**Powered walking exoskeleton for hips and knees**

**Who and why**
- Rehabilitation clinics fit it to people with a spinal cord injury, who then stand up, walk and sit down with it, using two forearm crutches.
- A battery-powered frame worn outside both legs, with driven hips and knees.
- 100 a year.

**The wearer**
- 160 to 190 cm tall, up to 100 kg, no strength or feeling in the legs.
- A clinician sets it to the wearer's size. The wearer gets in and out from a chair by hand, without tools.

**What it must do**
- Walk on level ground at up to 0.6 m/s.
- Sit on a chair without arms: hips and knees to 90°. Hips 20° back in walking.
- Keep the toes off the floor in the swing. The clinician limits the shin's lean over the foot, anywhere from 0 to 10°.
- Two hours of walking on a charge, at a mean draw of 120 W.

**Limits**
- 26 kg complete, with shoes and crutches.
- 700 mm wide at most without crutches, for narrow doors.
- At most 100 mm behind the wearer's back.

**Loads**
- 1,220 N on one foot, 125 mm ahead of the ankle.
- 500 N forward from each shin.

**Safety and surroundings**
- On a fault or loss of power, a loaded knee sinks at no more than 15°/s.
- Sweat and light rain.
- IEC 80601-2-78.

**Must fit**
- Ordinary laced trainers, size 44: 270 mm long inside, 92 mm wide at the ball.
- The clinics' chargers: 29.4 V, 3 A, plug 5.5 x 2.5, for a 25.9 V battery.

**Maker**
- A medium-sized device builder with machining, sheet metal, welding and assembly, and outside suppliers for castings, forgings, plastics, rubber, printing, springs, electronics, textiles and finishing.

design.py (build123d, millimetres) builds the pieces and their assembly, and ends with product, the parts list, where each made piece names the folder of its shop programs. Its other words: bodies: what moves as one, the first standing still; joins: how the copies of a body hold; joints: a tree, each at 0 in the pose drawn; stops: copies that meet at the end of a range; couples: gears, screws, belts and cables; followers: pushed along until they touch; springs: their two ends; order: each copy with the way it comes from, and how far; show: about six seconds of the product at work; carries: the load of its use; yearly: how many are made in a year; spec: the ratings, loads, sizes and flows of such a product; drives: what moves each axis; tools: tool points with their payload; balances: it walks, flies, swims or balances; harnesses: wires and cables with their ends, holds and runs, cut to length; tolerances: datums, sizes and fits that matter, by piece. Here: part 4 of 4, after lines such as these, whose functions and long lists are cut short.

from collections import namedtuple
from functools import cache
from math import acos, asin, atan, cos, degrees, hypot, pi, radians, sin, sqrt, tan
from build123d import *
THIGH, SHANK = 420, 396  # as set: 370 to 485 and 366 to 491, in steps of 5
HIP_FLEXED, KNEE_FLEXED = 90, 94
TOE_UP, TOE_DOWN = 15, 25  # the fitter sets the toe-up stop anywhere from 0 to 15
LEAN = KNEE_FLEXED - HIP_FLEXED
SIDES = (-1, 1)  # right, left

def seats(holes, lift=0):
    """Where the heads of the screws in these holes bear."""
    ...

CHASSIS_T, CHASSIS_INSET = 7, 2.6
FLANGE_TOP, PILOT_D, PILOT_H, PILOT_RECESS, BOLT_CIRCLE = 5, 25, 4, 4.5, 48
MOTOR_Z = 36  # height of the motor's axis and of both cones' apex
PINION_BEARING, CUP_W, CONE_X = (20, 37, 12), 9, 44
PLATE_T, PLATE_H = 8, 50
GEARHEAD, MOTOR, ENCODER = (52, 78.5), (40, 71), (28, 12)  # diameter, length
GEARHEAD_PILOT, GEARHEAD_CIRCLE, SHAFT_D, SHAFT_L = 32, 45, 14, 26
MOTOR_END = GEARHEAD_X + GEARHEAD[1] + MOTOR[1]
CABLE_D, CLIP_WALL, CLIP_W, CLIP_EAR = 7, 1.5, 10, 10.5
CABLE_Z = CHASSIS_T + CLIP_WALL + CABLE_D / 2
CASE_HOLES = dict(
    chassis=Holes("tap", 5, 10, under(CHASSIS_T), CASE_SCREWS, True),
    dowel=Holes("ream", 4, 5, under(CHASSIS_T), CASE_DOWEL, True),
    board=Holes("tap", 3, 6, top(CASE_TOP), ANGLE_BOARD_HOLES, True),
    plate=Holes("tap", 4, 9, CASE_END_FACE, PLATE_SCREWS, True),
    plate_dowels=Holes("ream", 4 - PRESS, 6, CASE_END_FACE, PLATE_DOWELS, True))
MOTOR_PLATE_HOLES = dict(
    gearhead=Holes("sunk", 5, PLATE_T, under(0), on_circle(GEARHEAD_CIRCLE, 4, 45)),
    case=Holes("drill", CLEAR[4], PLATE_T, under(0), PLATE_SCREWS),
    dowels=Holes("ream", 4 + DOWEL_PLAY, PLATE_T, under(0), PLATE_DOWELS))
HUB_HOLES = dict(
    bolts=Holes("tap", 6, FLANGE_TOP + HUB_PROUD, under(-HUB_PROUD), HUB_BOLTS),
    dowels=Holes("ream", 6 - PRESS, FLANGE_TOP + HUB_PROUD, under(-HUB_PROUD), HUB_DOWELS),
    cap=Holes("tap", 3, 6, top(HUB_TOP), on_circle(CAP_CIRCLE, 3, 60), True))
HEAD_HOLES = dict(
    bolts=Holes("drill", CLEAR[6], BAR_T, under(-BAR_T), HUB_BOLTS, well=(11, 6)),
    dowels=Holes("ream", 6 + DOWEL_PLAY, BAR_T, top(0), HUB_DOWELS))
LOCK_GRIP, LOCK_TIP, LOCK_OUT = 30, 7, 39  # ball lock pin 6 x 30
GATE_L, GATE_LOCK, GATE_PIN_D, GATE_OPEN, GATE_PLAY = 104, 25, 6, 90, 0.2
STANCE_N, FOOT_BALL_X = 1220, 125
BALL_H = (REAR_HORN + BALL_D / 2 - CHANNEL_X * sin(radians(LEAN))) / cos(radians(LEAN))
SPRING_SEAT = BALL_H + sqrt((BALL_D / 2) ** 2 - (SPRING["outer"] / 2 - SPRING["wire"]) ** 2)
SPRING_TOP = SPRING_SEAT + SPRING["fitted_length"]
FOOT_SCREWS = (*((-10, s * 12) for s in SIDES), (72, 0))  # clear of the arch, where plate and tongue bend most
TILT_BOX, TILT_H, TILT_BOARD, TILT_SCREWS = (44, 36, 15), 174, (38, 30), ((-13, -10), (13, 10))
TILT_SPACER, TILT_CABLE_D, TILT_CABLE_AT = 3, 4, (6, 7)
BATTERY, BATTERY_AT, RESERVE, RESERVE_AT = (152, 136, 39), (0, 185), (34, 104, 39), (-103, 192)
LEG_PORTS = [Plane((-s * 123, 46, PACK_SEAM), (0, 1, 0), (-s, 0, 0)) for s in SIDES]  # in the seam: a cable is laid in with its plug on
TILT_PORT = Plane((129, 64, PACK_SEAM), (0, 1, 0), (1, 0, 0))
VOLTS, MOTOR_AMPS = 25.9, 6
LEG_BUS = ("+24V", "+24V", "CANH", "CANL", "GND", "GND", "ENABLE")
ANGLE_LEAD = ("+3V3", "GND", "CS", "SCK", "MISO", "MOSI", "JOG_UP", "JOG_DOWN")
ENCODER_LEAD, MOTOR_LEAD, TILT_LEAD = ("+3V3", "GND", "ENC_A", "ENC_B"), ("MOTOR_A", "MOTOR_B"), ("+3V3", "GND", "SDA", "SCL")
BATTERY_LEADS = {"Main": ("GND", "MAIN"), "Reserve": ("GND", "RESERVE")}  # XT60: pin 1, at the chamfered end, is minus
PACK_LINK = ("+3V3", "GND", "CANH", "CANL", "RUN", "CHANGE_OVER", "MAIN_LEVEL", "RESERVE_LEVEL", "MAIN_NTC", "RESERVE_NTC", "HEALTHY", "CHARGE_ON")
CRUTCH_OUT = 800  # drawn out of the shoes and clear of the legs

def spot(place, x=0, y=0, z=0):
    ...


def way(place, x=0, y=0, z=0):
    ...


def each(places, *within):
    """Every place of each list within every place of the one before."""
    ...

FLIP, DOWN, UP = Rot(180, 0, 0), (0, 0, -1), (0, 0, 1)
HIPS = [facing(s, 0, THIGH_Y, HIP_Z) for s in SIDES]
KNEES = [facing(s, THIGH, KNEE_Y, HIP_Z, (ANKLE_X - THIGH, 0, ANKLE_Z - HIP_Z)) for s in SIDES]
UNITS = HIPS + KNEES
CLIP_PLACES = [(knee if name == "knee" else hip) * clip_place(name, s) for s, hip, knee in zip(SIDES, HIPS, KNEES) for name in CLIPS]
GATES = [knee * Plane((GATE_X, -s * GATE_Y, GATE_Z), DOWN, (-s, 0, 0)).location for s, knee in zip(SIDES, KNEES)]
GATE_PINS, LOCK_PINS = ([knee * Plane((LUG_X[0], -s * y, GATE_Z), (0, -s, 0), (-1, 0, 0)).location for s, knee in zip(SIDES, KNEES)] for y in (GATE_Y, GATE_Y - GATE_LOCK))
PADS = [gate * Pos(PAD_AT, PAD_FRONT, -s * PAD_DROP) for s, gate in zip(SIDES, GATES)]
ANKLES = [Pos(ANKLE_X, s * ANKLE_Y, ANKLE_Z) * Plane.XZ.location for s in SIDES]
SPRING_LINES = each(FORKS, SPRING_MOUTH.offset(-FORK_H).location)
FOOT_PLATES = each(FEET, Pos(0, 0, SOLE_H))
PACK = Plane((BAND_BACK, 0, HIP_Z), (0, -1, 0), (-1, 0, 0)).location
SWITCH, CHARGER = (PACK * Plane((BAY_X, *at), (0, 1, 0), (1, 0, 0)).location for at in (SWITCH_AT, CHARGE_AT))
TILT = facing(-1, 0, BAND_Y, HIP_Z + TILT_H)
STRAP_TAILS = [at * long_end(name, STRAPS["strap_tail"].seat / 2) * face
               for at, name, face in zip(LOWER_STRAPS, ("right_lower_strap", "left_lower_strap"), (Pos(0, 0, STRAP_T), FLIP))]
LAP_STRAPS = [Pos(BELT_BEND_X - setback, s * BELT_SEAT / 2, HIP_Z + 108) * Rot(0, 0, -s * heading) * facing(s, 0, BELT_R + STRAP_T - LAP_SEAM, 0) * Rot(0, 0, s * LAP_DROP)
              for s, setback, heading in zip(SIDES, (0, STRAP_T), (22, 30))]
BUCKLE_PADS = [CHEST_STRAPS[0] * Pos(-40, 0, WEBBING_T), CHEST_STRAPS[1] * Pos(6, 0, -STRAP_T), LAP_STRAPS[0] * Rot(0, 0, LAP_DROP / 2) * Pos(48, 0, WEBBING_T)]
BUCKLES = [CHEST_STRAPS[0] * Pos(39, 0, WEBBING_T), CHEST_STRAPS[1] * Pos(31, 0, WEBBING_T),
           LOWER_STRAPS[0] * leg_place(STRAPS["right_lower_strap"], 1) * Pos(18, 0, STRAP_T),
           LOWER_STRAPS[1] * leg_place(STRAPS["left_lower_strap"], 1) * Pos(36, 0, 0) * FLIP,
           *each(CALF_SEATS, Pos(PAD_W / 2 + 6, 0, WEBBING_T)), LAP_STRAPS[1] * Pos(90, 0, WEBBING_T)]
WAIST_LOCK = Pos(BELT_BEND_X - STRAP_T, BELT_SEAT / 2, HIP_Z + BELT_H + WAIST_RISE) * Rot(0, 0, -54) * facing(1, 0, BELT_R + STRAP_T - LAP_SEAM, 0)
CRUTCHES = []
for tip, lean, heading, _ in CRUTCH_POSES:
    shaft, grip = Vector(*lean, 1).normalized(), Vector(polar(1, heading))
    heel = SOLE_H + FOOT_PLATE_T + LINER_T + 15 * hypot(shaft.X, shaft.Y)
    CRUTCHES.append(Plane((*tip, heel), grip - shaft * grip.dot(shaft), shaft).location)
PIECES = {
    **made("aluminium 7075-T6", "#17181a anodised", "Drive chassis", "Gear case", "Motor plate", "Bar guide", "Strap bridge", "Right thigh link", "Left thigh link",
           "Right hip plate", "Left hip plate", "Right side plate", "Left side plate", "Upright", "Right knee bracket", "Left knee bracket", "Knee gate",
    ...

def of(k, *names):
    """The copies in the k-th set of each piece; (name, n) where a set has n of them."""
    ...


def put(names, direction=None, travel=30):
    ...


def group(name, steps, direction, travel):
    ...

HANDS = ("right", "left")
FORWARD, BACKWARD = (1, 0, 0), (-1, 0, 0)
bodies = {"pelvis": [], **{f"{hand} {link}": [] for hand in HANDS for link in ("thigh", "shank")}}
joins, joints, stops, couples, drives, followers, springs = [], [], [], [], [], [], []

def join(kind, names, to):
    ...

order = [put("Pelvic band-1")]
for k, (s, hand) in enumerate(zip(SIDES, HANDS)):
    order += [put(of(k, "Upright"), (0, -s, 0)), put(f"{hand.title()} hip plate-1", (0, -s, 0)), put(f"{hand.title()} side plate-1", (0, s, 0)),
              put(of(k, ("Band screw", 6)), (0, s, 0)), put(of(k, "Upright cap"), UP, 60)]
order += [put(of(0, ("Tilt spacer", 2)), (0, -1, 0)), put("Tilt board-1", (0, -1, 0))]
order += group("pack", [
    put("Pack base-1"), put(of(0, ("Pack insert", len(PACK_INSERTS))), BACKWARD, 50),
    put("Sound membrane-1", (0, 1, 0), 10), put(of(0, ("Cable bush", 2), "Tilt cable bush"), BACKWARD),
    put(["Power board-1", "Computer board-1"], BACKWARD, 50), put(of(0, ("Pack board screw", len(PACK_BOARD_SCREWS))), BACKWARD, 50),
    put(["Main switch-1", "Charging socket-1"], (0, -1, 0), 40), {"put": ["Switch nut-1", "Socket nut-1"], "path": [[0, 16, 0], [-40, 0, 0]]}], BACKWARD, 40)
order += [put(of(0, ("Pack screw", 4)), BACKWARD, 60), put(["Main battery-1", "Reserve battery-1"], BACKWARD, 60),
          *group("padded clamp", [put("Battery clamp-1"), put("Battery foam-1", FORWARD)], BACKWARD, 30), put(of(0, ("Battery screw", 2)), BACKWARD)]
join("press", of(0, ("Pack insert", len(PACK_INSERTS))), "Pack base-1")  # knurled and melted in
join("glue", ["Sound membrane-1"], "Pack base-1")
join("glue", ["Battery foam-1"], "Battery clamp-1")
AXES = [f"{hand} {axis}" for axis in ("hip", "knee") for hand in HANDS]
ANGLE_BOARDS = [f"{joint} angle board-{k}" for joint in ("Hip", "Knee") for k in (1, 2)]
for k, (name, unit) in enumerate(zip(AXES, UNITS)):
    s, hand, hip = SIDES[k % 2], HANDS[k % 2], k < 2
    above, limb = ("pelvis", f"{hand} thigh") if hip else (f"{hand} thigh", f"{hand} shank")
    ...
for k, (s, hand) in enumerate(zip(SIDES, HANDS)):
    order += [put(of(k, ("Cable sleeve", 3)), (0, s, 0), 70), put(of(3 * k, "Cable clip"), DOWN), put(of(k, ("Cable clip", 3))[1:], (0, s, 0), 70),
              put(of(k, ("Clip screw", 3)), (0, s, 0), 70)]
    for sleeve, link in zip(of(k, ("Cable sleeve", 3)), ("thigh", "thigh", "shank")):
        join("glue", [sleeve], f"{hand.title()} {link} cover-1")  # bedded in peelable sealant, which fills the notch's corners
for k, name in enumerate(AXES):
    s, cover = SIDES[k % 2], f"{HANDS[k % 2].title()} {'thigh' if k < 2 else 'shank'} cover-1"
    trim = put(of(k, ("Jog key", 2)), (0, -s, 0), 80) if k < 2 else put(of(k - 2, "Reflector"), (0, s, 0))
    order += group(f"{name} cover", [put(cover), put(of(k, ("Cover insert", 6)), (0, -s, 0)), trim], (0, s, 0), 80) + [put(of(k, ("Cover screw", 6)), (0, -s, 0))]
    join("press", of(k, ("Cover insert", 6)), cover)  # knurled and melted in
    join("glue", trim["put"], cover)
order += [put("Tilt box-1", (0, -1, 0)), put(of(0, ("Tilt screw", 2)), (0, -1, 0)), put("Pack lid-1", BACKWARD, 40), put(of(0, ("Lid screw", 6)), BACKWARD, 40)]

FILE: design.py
# ---- ankles, feet, knee brackets and thigh straps
for k, (s, hand) in enumerate(zip(SIDES, HANDS)):
    out, inward, shin, lift = (0, s, 0), (0, -s, 0), f"{hand} shank", way(SPRING_LINES[k], z=1)
    stirrup, bracket, fork, upper, lower = (f"{hand.title()} {name}-1" for name in ("stirrup", "knee bracket", "ankle fork", "upper strap", "lower strap"))
    calf, gate, pad, lock = of(k, "Calf strap", "Knee gate", "Knee pad", "Lock pin")
    shoe, clips = of(k, "Shoe tread", "Shoe sole") + [f"{hand.title()} shoe upper-1"], [of(3 * k + i, "Cable clip", "Clip screw", "Cable sleeve") for i in range(3)]
    spacers = of(k, ("Strap spacer", 2)) + of(k + 2, ("Strap spacer", 2))
    bodies[f"{hand} thigh"] += [upper, lower, *clips[0], *clips[1], *of(k, "Strap bridge", "Strap holder", ("Bridge screw", 2), ("Holder screw", 2), ("Jog key", 2)),
                                *of(k, "Cuff pad", "Hook tape", "Strap tail"), *of(k + 2, "Strap holder", "Cuff pad", "Buckle"), *spacers]
    bodies[shin] += [bracket, fork, *clips[2], *of(k, "Reflector", "Gate pin", "Gate clip", "Ankle spring", "Preload screw", "Stop screw",
                                                   ("Bracket screw", 4), ("Fork screw", 2), ("Ankle bush", 2))]
    bodies[f"{hand} foot"] = [stirrup, *shoe, *of(k, "Ankle pin", "Ankle clip", "Foot plate", "Liner", ("Foot screw", len(FOOT_SCREWS)))]
    bodies[f"{hand} ankle ball"] = of(k, "Ankle ball")
    bodies[f"{hand} gate"] = [gate, pad, calf, *of(k, "Pad plate", ("Pad screw", 2), ("Calf screw", 2)), *of(k + 4, "Buckle"), *of(k + 6, "Strap holder")]
    bodies[f"{hand} lock pin"] = [lock]
    travel = [-TOE_DOWN - LEAN, TOE_UP - LEAN]
    joints += [{"name": f"{hand} ankle", "type": "hinge", "on": shin, "moves": f"{hand} foot", "at": spot(ANKLES[k]), "axis": [0, -1, 0], "range": travel,
                "after": {f"{hand} hip": 10, f"{hand} knee": -30}, "holds_by": [f"Ankle ball-{k + 1}", stirrup]},
               {"name": f"{hand} ankle ball", "type": "slide", "on": shin, "moves": f"{hand} ankle ball", "at": spot(SPRING_LINES[k], z=BALL_H), "axis": lift, "range": [-6, 16]},
               {"name": f"{hand} lock pin", "type": "slide", "on": shin, "moves": f"{hand} lock pin", "at": spot(LOCK_PINS[k]), "axis": lift, "range": [0, LOCK_OUT], "comes_out": True},
               {"name": f"{hand} gate", "type": "hinge", "on": shin, "moves": f"{hand} gate", "at": spot(GATES[k]), "axis": way(GATES[k], z=1), "range": [0, GATE_OPEN],
                "after": {f"{hand} lock pin": LOCK_OUT}, "holds_by": [lock, gate]}]
    stops += [{"joint": f"{hand} ankle", "at": end, "between": [stirrup, stop]} for end, stop in zip(travel, (fork, f"Stop screw-{k + 1}"))]
    stops += [{"joint": f"{hand} gate", "at": end, "between": [gate, bracket]} for end in (0, GATE_OPEN)] + [{"joint": f"{hand} lock pin", "at": 0, "between": [lock, bracket]}]
    followers += [{"joint": f"{hand} ankle ball", "between": [f"Ankle ball-{k + 1}", stirrup], "toward": -1}]
    springs += [{"copy": f"Ankle spring-{k + 1}", "from": [shin, spot(SPRING_LINES[k], z=SPRING_TOP)], "to": [f"{hand} ankle ball", spot(SPRING_LINES[k], z=SPRING_SEAT)]}]
    join("press", of(k, ("Ankle bush", 2)), fork)
    join("press", of(k, "Ankle pin"), stirrup)
    join("press", of(k, "Gate pin"), bracket)
    join("snap", of(k, "Ankle clip"), f"Ankle pin-{k + 1}")
    join("snap", of(k, "Gate clip"), f"Gate pin-{k + 1}")
    join("glue", of(k, "Liner"), f"Foot plate-{k + 1}")
    join("glue", of(k, "Pad plate"), pad)
    join("sew", of(k, "Cuff pad", "Hook tape"), upper)
    join("sew", of(k + 4, "Buckle"), calf)
    join("sew", of(k + 2, "Buckle", "Cuff pad") + of(k, "Strap tail"), lower)
    order += group(f"{hand} ankle set", [
        put(fork), put(f"Ankle bush-{2 * k + 1}", (0, -1, 0)), put(f"Ankle bush-{2 * k + 2}", (0, 1, 0)),
        *group(f"{hand} foot plate", [put(stirrup), put(of(k, "Foot plate"), UP), put(of(k, ("Foot screw", len(FOOT_SCREWS))), UP), put(of(k, "Liner"), UP)], DOWN, 40),
        put(of(k, "Ankle pin"), inward), put(of(k, "Ankle clip"), DOWN, 20),
        put(of(k, "Ankle ball"), lift, 90), put(of(k, "Ankle spring"), lift, 90), put(of(k, "Preload screw", "Stop screw"), lift)], out, 20)
    order += [put(of(k, ("Fork screw", 2)), out), {"put": shoe, "in_place": "tied"}]  # pulled over the plate and laced; the wearer's foot keeps it on
    order += group(f"{hand} knee bracket", [put(bracket), put(gate, inward), put(of(k, "Gate pin"), lift, 50), put(of(k, "Gate clip"), way(GATE_PINS[k], x=1), 20),
                                            put(lock, lift, 50)], inward, 30)
    order += [put(of(k, ("Bracket screw", 4)), inward)]
    order += group(f"{hand} pad", [put(pad), put(of(k, "Pad plate"), way(GATES[k], y=1))], way(KNEES[k], x=1), 60)
    ahead = way(GATES[k], y=1)
    order += [put(of(k, ("Pad screw", 2)), ahead), {"put": [calf], "in_place": "wound"}, put(of(k + 6, "Strap holder") + of(k + 4, "Buckle"), ahead), put(of(k, ("Calf screw", 2)), ahead)]
    order += [put(of(k, "Strap bridge"), inward), {"put": [upper, lower], "in_place": "wound"},
              put(spacers, inward), put(of(k, "Strap holder") + of(k + 2, "Strap holder"), inward), put(of(k, ("Bridge screw", 2), ("Holder screw", 2)), inward, 40),
              put(of(k, "Cuff pad") + of(k + 2, "Cuff pad"), inward, 10), put(of(k, "Hook tape"), FORWARD, 70), put(of(k, "Strap tail"), way(STRAP_TAILS[k], z=1), 10),
              put(of(k + 2, "Buckle"), way(BUCKLES[k + 2], z=1))]

# ---- pads, belts and crutches. Straps come with their buckles and pads sewn on; here these are put one by one
order += [put(["Back pad-1", "Band pad-1"], FORWARD), put("Bay flap-1", (0, -1, 0)), put("Left belt flap-1", UP, 250), put("Right belt flap-1", UP, 250), put("Waist strap-1", FORWARD)]
join("sew", ["Waist strap-1"], "Right belt flap-1")
join("glue", ["Back pad-1", "Bay flap-1"], "Pack base-1")  # self-adhesive hook-and-loop tape
join("glue", ["Band pad-1"], "Pelvic band-1")  # self-adhesive hook-and-loop tape
for k, (s, hand) in enumerate(zip(SIDES, HANDS)):
    chest, out, inward = f"{hand.title()} chest strap-1", (0, s, 0), (0, -s, 0)
    order += [put(of(k + 4, ("Strap spacer", 2)), inward, 10), put(of(k + 4, "Strap holder"), inward, 10), put(of(k + 2, ("Holder screw", 2)), inward),
              put(of(k + 4, "Cuff pad"), inward, 10), put(of(k, "Lap strap"), way(LAP_STRAPS[k], z=1), 10),
              *(put(copy, out) for copy in of(k, "Chest spacer", "Chest anchor", "Chest washer", "Chest screw")), {"put": [chest], "in_place": "wound"},
              put(of(k, "Buckle"), way(BUCKLES[k], z=1)), put(of(k, "Buckle pad"), way(BUCKLE_PADS[k], y=-s), 70)]
    join("sew", of(k, "Lap strap") + of(k + 4, "Cuff pad"), f"{hand.title()} belt flap-1")
    join("sew", of(k, "Buckle", "Buckle pad"), chest)
    join("tie", [chest], f"Chest anchor-{k + 1}")  # led round the bar and stitched to itself
order += [put("Buckle pad-3", way(BUCKLE_PADS[2], z=1), 10), put("Buckle-7", way(BUCKLES[6], z=1), 10), put("Ladder lock-1", way(WAIST_LOCK, z=1), 10)]
join("sew", ["Ladder lock-1"], "Left belt flap-1")
join("sew", ["Buckle-7"], "Lap strap-2")
join("sew", ["Buckle pad-3"], "Lap strap-1")
for k, hand in enumerate(HANDS):
    bodies[f"{hand} crutch"] = of(k, "Crutch tip", "Crutch shaft", "Crutch handle", "Crutch cuff", ("Crutch reflector", 2))
    joints += [{"name": f"{hand} crutch", "type": "slide", "on": "pelvis", "moves": f"{hand} crutch", "at": spot(CRUTCHES[k]), "axis": way(CRUTCHES[k], z=1),
                "range": [0, CRUTCH_OUT], "loose": True}]
    order += [put(bodies[f"{hand} crutch"], way(CRUTCHES[k], z=1), 900)]

# ---- any drive fits any link, and any motor plate any gear case: both sides hold their dowel holes to this position
DOWEL_POSITION = 0.02


def dowelled(holes, face, pilot):
    """Datums: a point of the seating face, one of the pilot or bore, and the first dowel hole."""
    axes = [spot(mouth, z=-holes.depth / 2) for mouth in seats(holes)]
    return {"general": "ISO 2768-mK", "datums": [spot(holes.face.location, x=face), spot(holes.face.location, x=pilot[0] / 2, z=pilot[1]), axes[0]],
            "features": [{"at": at, "size": "H7", "position": DOWEL_POSITION} for at in axes]}


tolerances = {
    "Output hub": dowelled(HUB_HOLES["dowels"], PILOT_D / 2 + 3, (PILOT_D, PILOT_H / 2)),
    **{f"{hand.title()} {link}": dowelled(HEAD_HOLES["dowels"], PILOT_D / 2 + 3, (PILOT_D, -PILOT_H / 2)) for hand in HANDS for link in ("hip plate", "thigh link")},
    "Gear case": dowelled(CASE_HOLES["plate_dowels"], PINION_BEARING[1] / 2 + 3, (PINION_BEARING[1], -CUP_W)),
    "Motor plate": dowelled(MOTOR_PLATE_HOLES["dowels"], PINION_BEARING[1] / 2 + 3, (GEARHEAD_PILOT, -PLATE_T / 2))}

# ---- the wearer, of 100 kg: the frame swings each thigh, shin and foot, and the soles carry the whole weight
WEARER_N, SHIN_N = 1000, 500
tools = [{"on": copy, "at": at, "payload_kg": kg} for k in range(2) for copy, at, kg in (
    (f"Strap bridge-{k + 1}", spot(HIPS[k], x=0.43 * THIGH, z=-100), 10), (f"Knee gate-{k + 1}", spot(KNEES[k], x=0.43 * SHANK, z=-80), 4.7),
    (f"Foot plate-{k + 1}", spot(FOOT_PLATES[k], x=60, z=30), 1.5))]

# ---- wiring
# +24V: main battery (25.9 V, 12 Ah; 30 A fuse, AWG12 silicone of 38 A, XT60) or reserve (1.5 Ah; 20 A fuse, AWG14 silicone of 28 A, XT60), switched on the power board.
# Each leg: 15 A fuse, and two AWG16 cores (19 A) on two contacts (18 A) a pole. Its two motors take 12 A at rated torque and full speed.
# The drives measure bus and motor current, and slow down to hold a leg to 20 A for the two seconds of a rise (10 A on the reserve).
# +12V and +3V3 of a drive (0.1 A) come from its own board; +3V3 of the computer and tilt boards (0.2 A) from either battery or the charger.
# Each motor (6 A, 20 A for seconds) hangs on the bridge of its drive board, which also reads its encoder, its angle board and the jog keys.
# Braking charges the main battery; above 31 V a chopper burns up to 130 W instead.
# The hip and knee cables carry +24V, a twisted CAN pair and ENABLE. The main switch cuts +24V to all four drives.
# The watchdog, a plugged charger or a supply under 17 V drops ENABLE until the computer arms it anew.
# Transistors that need no supply then short each winding, and a loaded knee sinks at about 12 degrees a second.
# The wrist selector and the charger (29.4 V, 3 A; 5 A fuse) are separate items.
BUS_COLOURS = {"+24V": "red", "GND": "black", "CANH": "yellow", "CANL": "green", "ENABLE": "white"}
LEAD_COLOURS = ("red", "black", "yellow", "green", "blue", "white", "orange", "violet", "grey", "brown", "pink", "white")
LEG_AMPS, HIP_LOOP, TILT_LOOP = 2 * MOTOR_AMPS, 460, 260
KNEE_LOOP = 420  # enough for the longest thigh with the knee straight
PAST_CLIP, PAST_BUSH = 7, 14  # where a jacket ends, behind the middle of its hold
harnesses = []


def plug(pcb, reference, **more):
    return {"board": pcb, "ref": reference, **more}


def terminal(copy, by, place, at, out, row, pitch):
    return {"on": copy, "by": by, "at": spot(place, *at), "out": way(place, *out), "row": way(place, *row), "pitch": pitch}


def hold(copy, place):
    return {"by": copy, "at": spot(place), "along": way(place, x=1)}


def stripped(place, back, body):
    return {"by": "strip", "at": spot(place, x=-back), "along": way(place, x=1), "body": body}


def taped(copy, place, at, along):
    return {"tape": {"by": "tape", "on": copy, "at": spot(place, *at), "along": way(place, *along)}}


def lead(name, after, a, b, place, route, nets, wire, amps, cover=None, holds=None):
    """Single wires from pin to pin; route has the free lengths, the points and the holds."""
    via = ["a", *(spot(place, *step) if isinstance(step, tuple) else step for step in route), "b"]
    colours = ("black", "red") if nets in BATTERY_LEADS.values() else LEAD_COLOURS
    harnesses.append({"name": name, "after": after, "ends": {"a": a, "b": b}, "holds": holds or {}, "runs": [{"via": via, "cover": cover} if cover else via],
                      "wires": [[net, f"a.{k}", f"b.{k}", f"{wire} {colour}", amps] for k, (net, colour) in enumerate(zip(nets, colours), 1)]})


def leg_cable(name, after, ends, holds, tail_a, loop, tail_b, supply="+24V", jacket=PAST_CLIP):
    """A jacketed loop of four power and three signal cores between two holds; behind each, its cores go on to a plug."""
    cores = [(net, str(k), BUS_COLOURS[net], *(("AWG16", LEG_AMPS / 2) if LEG_BUS.count(net) > 1 else ("AWG24", 0.05))) for k, net in enumerate(LEG_BUS, 1)]
    first = {"+24V": f"{supply}>+24V"} if supply != "+24V" else {}
    harnesses.append({
        "name": name, "after": after, "ends": dict(zip(("a", "jacket a", "jacket b", "b"), ends)), "holds": dict(zip(("hold a", "hold b"), holds)),
        "runs": [["a", *tail_a, "jacket a", jacket, "hold a", *loop, "hold b", PAST_CLIP, "jacket b", *tail_b, "b"]],
        "cables": [{"kind": "4xAWG16 + 3xAWG24 hybrid robot cable", "d": CABLE_D, "from": "jacket a", "to": "jacket b",
                    "cores": [[net, k, k, f"{colour} {gauge}", amps] for net, k, colour, gauge, amps in cores]}],
        "wires": [wire for net, k, colour, gauge, amps in cores for wire in ([first.get(net, net), f"a.{k}", f"jacket a.{k}", f"{gauge} silicone {colour}", amps],
                                                                             [net, f"jacket b.{k}", f"b.{k}", f"{gauge} silicone {colour}", amps])]})


for k, (name, unit) in enumerate(zip(AXES, UNITS), 1):
    motor, pcb, after, name = f"Gear motor-{k}", f"Drive board-{k}", f"Angle board screw-{2 * k}", name.capitalize()
    lead(f"{name} motor lead", after, terminal(motor, "lead", unit, (MOTOR_END, 0, MOTOR_Z + 17), FORWARD, (0, 1, 0), 3), plug(pcb, "J3"),
         unit, [50, (237, 8, 54), (234, 22, 46)], MOTOR_LEAD, "AWG18 silicone", MOTOR_AMPS)
    lead(f"{name} encoder lead", after, terminal(motor, "lead", unit, (MOTOR_END + 7, -ENCODER[0] / 2, MOTOR_Z), (0, -1, 0), FORWARD, 1.3), plug(pcb, "J4"),
         unit, [30, (232, -25, 35)], ENCODER_LEAD, "AWG26", 0.05)
    lead(f"{name} angle lead", after, plug(ANGLE_BOARDS[k - 1], "J1"), plug(pcb, "J5"),
         unit, [85, (68, 8, 62), (89, 20, 57), "tape", 110, (181, 17, 56), (196, 24, 42)], ANGLE_LEAD, "AWG28", 0.05, "sleeve", taped(motor, unit, (129, 20, 55.3), FORWARD))

for k, (s, hand) in enumerate(zip(SIDES, HANDS)):
    thigh, shank = (lambda *points, unit=unit: [spot(unit, x, -s * y, z) for x, y, z in points] for unit in (HIPS[k], KNEES[k]))
    outside = lambda *points: [[x, s * y, z] for x, y, z in points]
    clips = of(k, ("Cable clip", 3))
    at_hip, at_exit, at_knee = each(CLIP_PLACES[3 * k:3 * k + 3], Pos(0, 0, CABLE_Z - CHASSIS_T) * Rot(0, 0, 90 + 90 * s))
    at_bush = PACK * LEG_PORTS[k].location * Pos(0, 0, -4) * Rot(0, -90, 0)
    rear, front = ("J1", "J2")[::-s]
    to_plug, after = ((150, -23, 15), (161, -26, 30), (164, -26, 46), (173, -26, 49)), f"Clip screw-{3 * k + 3}"
    leg_cable(f"{hand.title()} hip cable", after,
              [plug("Power board-1", f"J{k + 3}"), stripped(at_bush, PAST_BUSH, "pelvis"), stripped(at_hip, PAST_CLIP, f"{hand} thigh"), plug(f"Drive board-{k + 1}", rear)],
              [hold(f"Cable bush-{k + 1}", at_bush), hold(clips[0], at_hip)], [72, *(spot(PACK, -s * x, y, z) for x, y, z in ((60, 40, 50), (76, 43, 49), (92, 46, 38)))],
              [HIP_LOOP, *outside((-148, 170, 544), (-152, 225, 536), (-130, 262, 515), (-70, 245, 468), (0, 220, 435), (60, 210, 439))], [80, *thigh(*to_plug)],
              f"+24V_{hand.upper()}", PAST_BUSH)
    leg_cable(f"{hand.title()} knee cable", after,
              [plug(f"Drive board-{k + 1}", front), stripped(at_exit, PAST_CLIP, f"{hand} thigh"), stripped(at_knee, PAST_CLIP, f"{hand} shank"), plug(f"Drive board-{k + 3}", rear)],
              [hold(clips[1], at_exit), hold(clips[2], at_knee)], [138, *thigh((185, 27, 49), (215, 21, 53), (248, 15, 44), (250, 12, 22))],
              [KNEE_LOOP, *outside((238, 208, 421), (216, 221, 397), (205, 251, 382), (214, 285, 381), (239, 307, 392), (269, 308, 410), (291, 286, 426),
                                   (298, 251, 430), (316, 222, 422))],
              [132, *shank((98, -22, 12), *to_plug)])

POWER, LAST = "Power board-1", "Battery screw-2"
for name, gauge, load, (x, y), (_, height, _), references, ways in (
        ("Main", "AWG12", 2 * LEG_AMPS, BATTERY_AT, BATTERY, ("J1", "J8"), ((62, [70, (60, 102, 42), (46, 96, 55)]), (24, [35, (18, 104, 32)]))),
        ("Reserve", "AWG14", 15, RESERVE_AT, RESERVE, ("J2", "J9"), ((-5, [105, (-95, 108, 34), (-58, 96, 46)]), (8, [115, (-84, 112, 28), (-28, 108, 32)])))):
    for what, reference, (dx, route), nets, wire, amps, row, pitch in zip(("lead", "thermistor lead"), references, ways, (BATTERY_LEADS[name], (f"{name.upper()}_NTC", "GND")),
                                                                      (f"{gauge} silicone", "AWG26"), (load, 0.01), (BACKWARD, FORWARD), (7, 1.5)):
        lead(f"{name} battery {what}", LAST, terminal(f"{name} battery-1", "lead", PACK, (x + dx, y - height / 2, 30), (0, -1, 0), row, pitch), plug(POWER, reference),
             PACK, route, nets, wire, amps)
lead("Switch lead", LAST, terminal("Main switch-1", "solder", SWITCH, (0, 0, -16), DOWN, FORWARD, 3), plug(POWER, "J6"),
     PACK, [108, (104, 214, 28), (92, 176, 30), "tape", 62, (76, 104, 34)], ("STANDBY", "SWITCHED"), "AWG24", 0.05, "twisted", taped("Main battery-1", PACK, (77.5, 135, 30), (0, 1, 0)))
lead("Charging lead", LAST, terminal("Charging socket-1", "solder", CHARGER, (0, 0, -14), DOWN, FORWARD, 3.5), plug(POWER, "J5"),
     PACK, [150, (106, 178, 28), (100, 120, 30), (74, 82, 40)], ("CHARGER", "GND"), "AWG20", 3, "twisted")
lead("Computer link", LAST, plug("Computer board-1", "J1"), plug(POWER, "J7"),
     PACK, [88, (102, 142, 44), "tape", 100, (18, 114, 47), (4, 94, 40)], PACK_LINK, "AWG26", 0.2, "sleeve", taped("Main battery-1", PACK, (52, 128, 44.3), FORWARD))
harnesses.append({
    "name": "Tilt cable", "after": LAST,
    "ends": {"a": plug("Tilt board-1", "J1"), "b": plug("Computer board-1", "J2")},
    "holds": {"box": {**hold("Tilt box-1", TILT * Pos(1 - TILT_BOX[0] / 2, *TILT_CABLE_AT)), "after": "Tilt box-1"},
              "port": hold("Tilt cable bush-1", PACK * TILT_PORT.location * Pos(0, 0, -5) * Rot(0, 90, 0))},
    "runs": [["a", 18, "box", TILT_LOOP, [-70, -210, 664], [-130, -202, 626], [-146, -178, 574], "port", 150, *(spot(PACK, *p) for p in ((98, 76, 38), (106, 112, 48), (122, 142, 50))), "b"]],
    "cables": [{"kind": "4x0.14 cable", "d": TILT_CABLE_D, "from": "a", "to": "b",
                "cores": [[net, str(k), str(k), colour, 0.01] for k, (net, colour) in enumerate(zip(TILT_LEAD, LEAD_COLOURS), 1)]}]})


def gait(right_hip, right_knee, left_hip, left_knee, seconds, right_toe=LEAN, left_toe=LEAN):
    return {"move": {"right hip": right_hip - HIP_FLEXED, "right knee": right_knee - KNEE_FLEXED, "right ankle": right_toe - LEAN,
                     "left hip": left_hip - HIP_FLEXED, "left knee": left_knee - KNEE_FLEXED, "left ankle": left_toe - LEAN}, "seconds": seconds}


product = {
    "name": "Lower-limb walking exoskeleton",
    "yearly": 100,
    "pieces": PIECES,
    "bodies": bodies,
    "joins": joins,
    "joints": joints,
    "stops": stops,
    "couples": couples,
    "followers": followers,
    "springs": springs,
    "drives": drives,
    "tools": tools,
    "balances": True,
    "harnesses": harnesses,
    "tolerances": tolerances,
    "order": order,
    "show": [*({"move": {f"{hand} crutch": CRUTCH_OUT}, "seconds": 0.3} for hand in HANDS[::-1]),
             gait(0, 0, 0, 0, 1.6, 0, 0), gait(35, 60, 0, 0, 0.7, 5, 0), gait(18, 4, -14, 0, 0.6, -8, 14), gait(0, 0, 35, 60, 0.8, 0, 5),
             gait(-14, 0, 18, 4, 0.6, 14, -8), gait(0, 0, 0, 0, 0.6, 0, 0), gait(HIP_FLEXED, KNEE_FLEXED, HIP_FLEXED, KNEE_FLEXED, 1.6)],
    "carries": [{"on": ["Liner-1", "Liner-2"], "newtons": WEARER_N}],
    "spec": {"grams": 26000, "volts": VOLTS, "watts": 120, "run_hours": 2,
             "loads": [{"on": "Foot plate-1", "newtons": STANCE_N, "way": list(UP), "at": spot(FOOT_PLATES[0], x=FOOT_BALL_X)},  # the left leg is the right one's mirror image
                       {"on": "Pad plate-1", "newtons": SHIN_N, "way": way(PADS[0], y=1), "at": spot(PADS[0])},
                       {"joint": "right ankle", "newton_metres": STANCE_N * FOOT_BALL_X / 1000},
                       *({"joint": drive["joint"], "newton_metres": drive["peak"]} for drive in drives[::2])]},
}
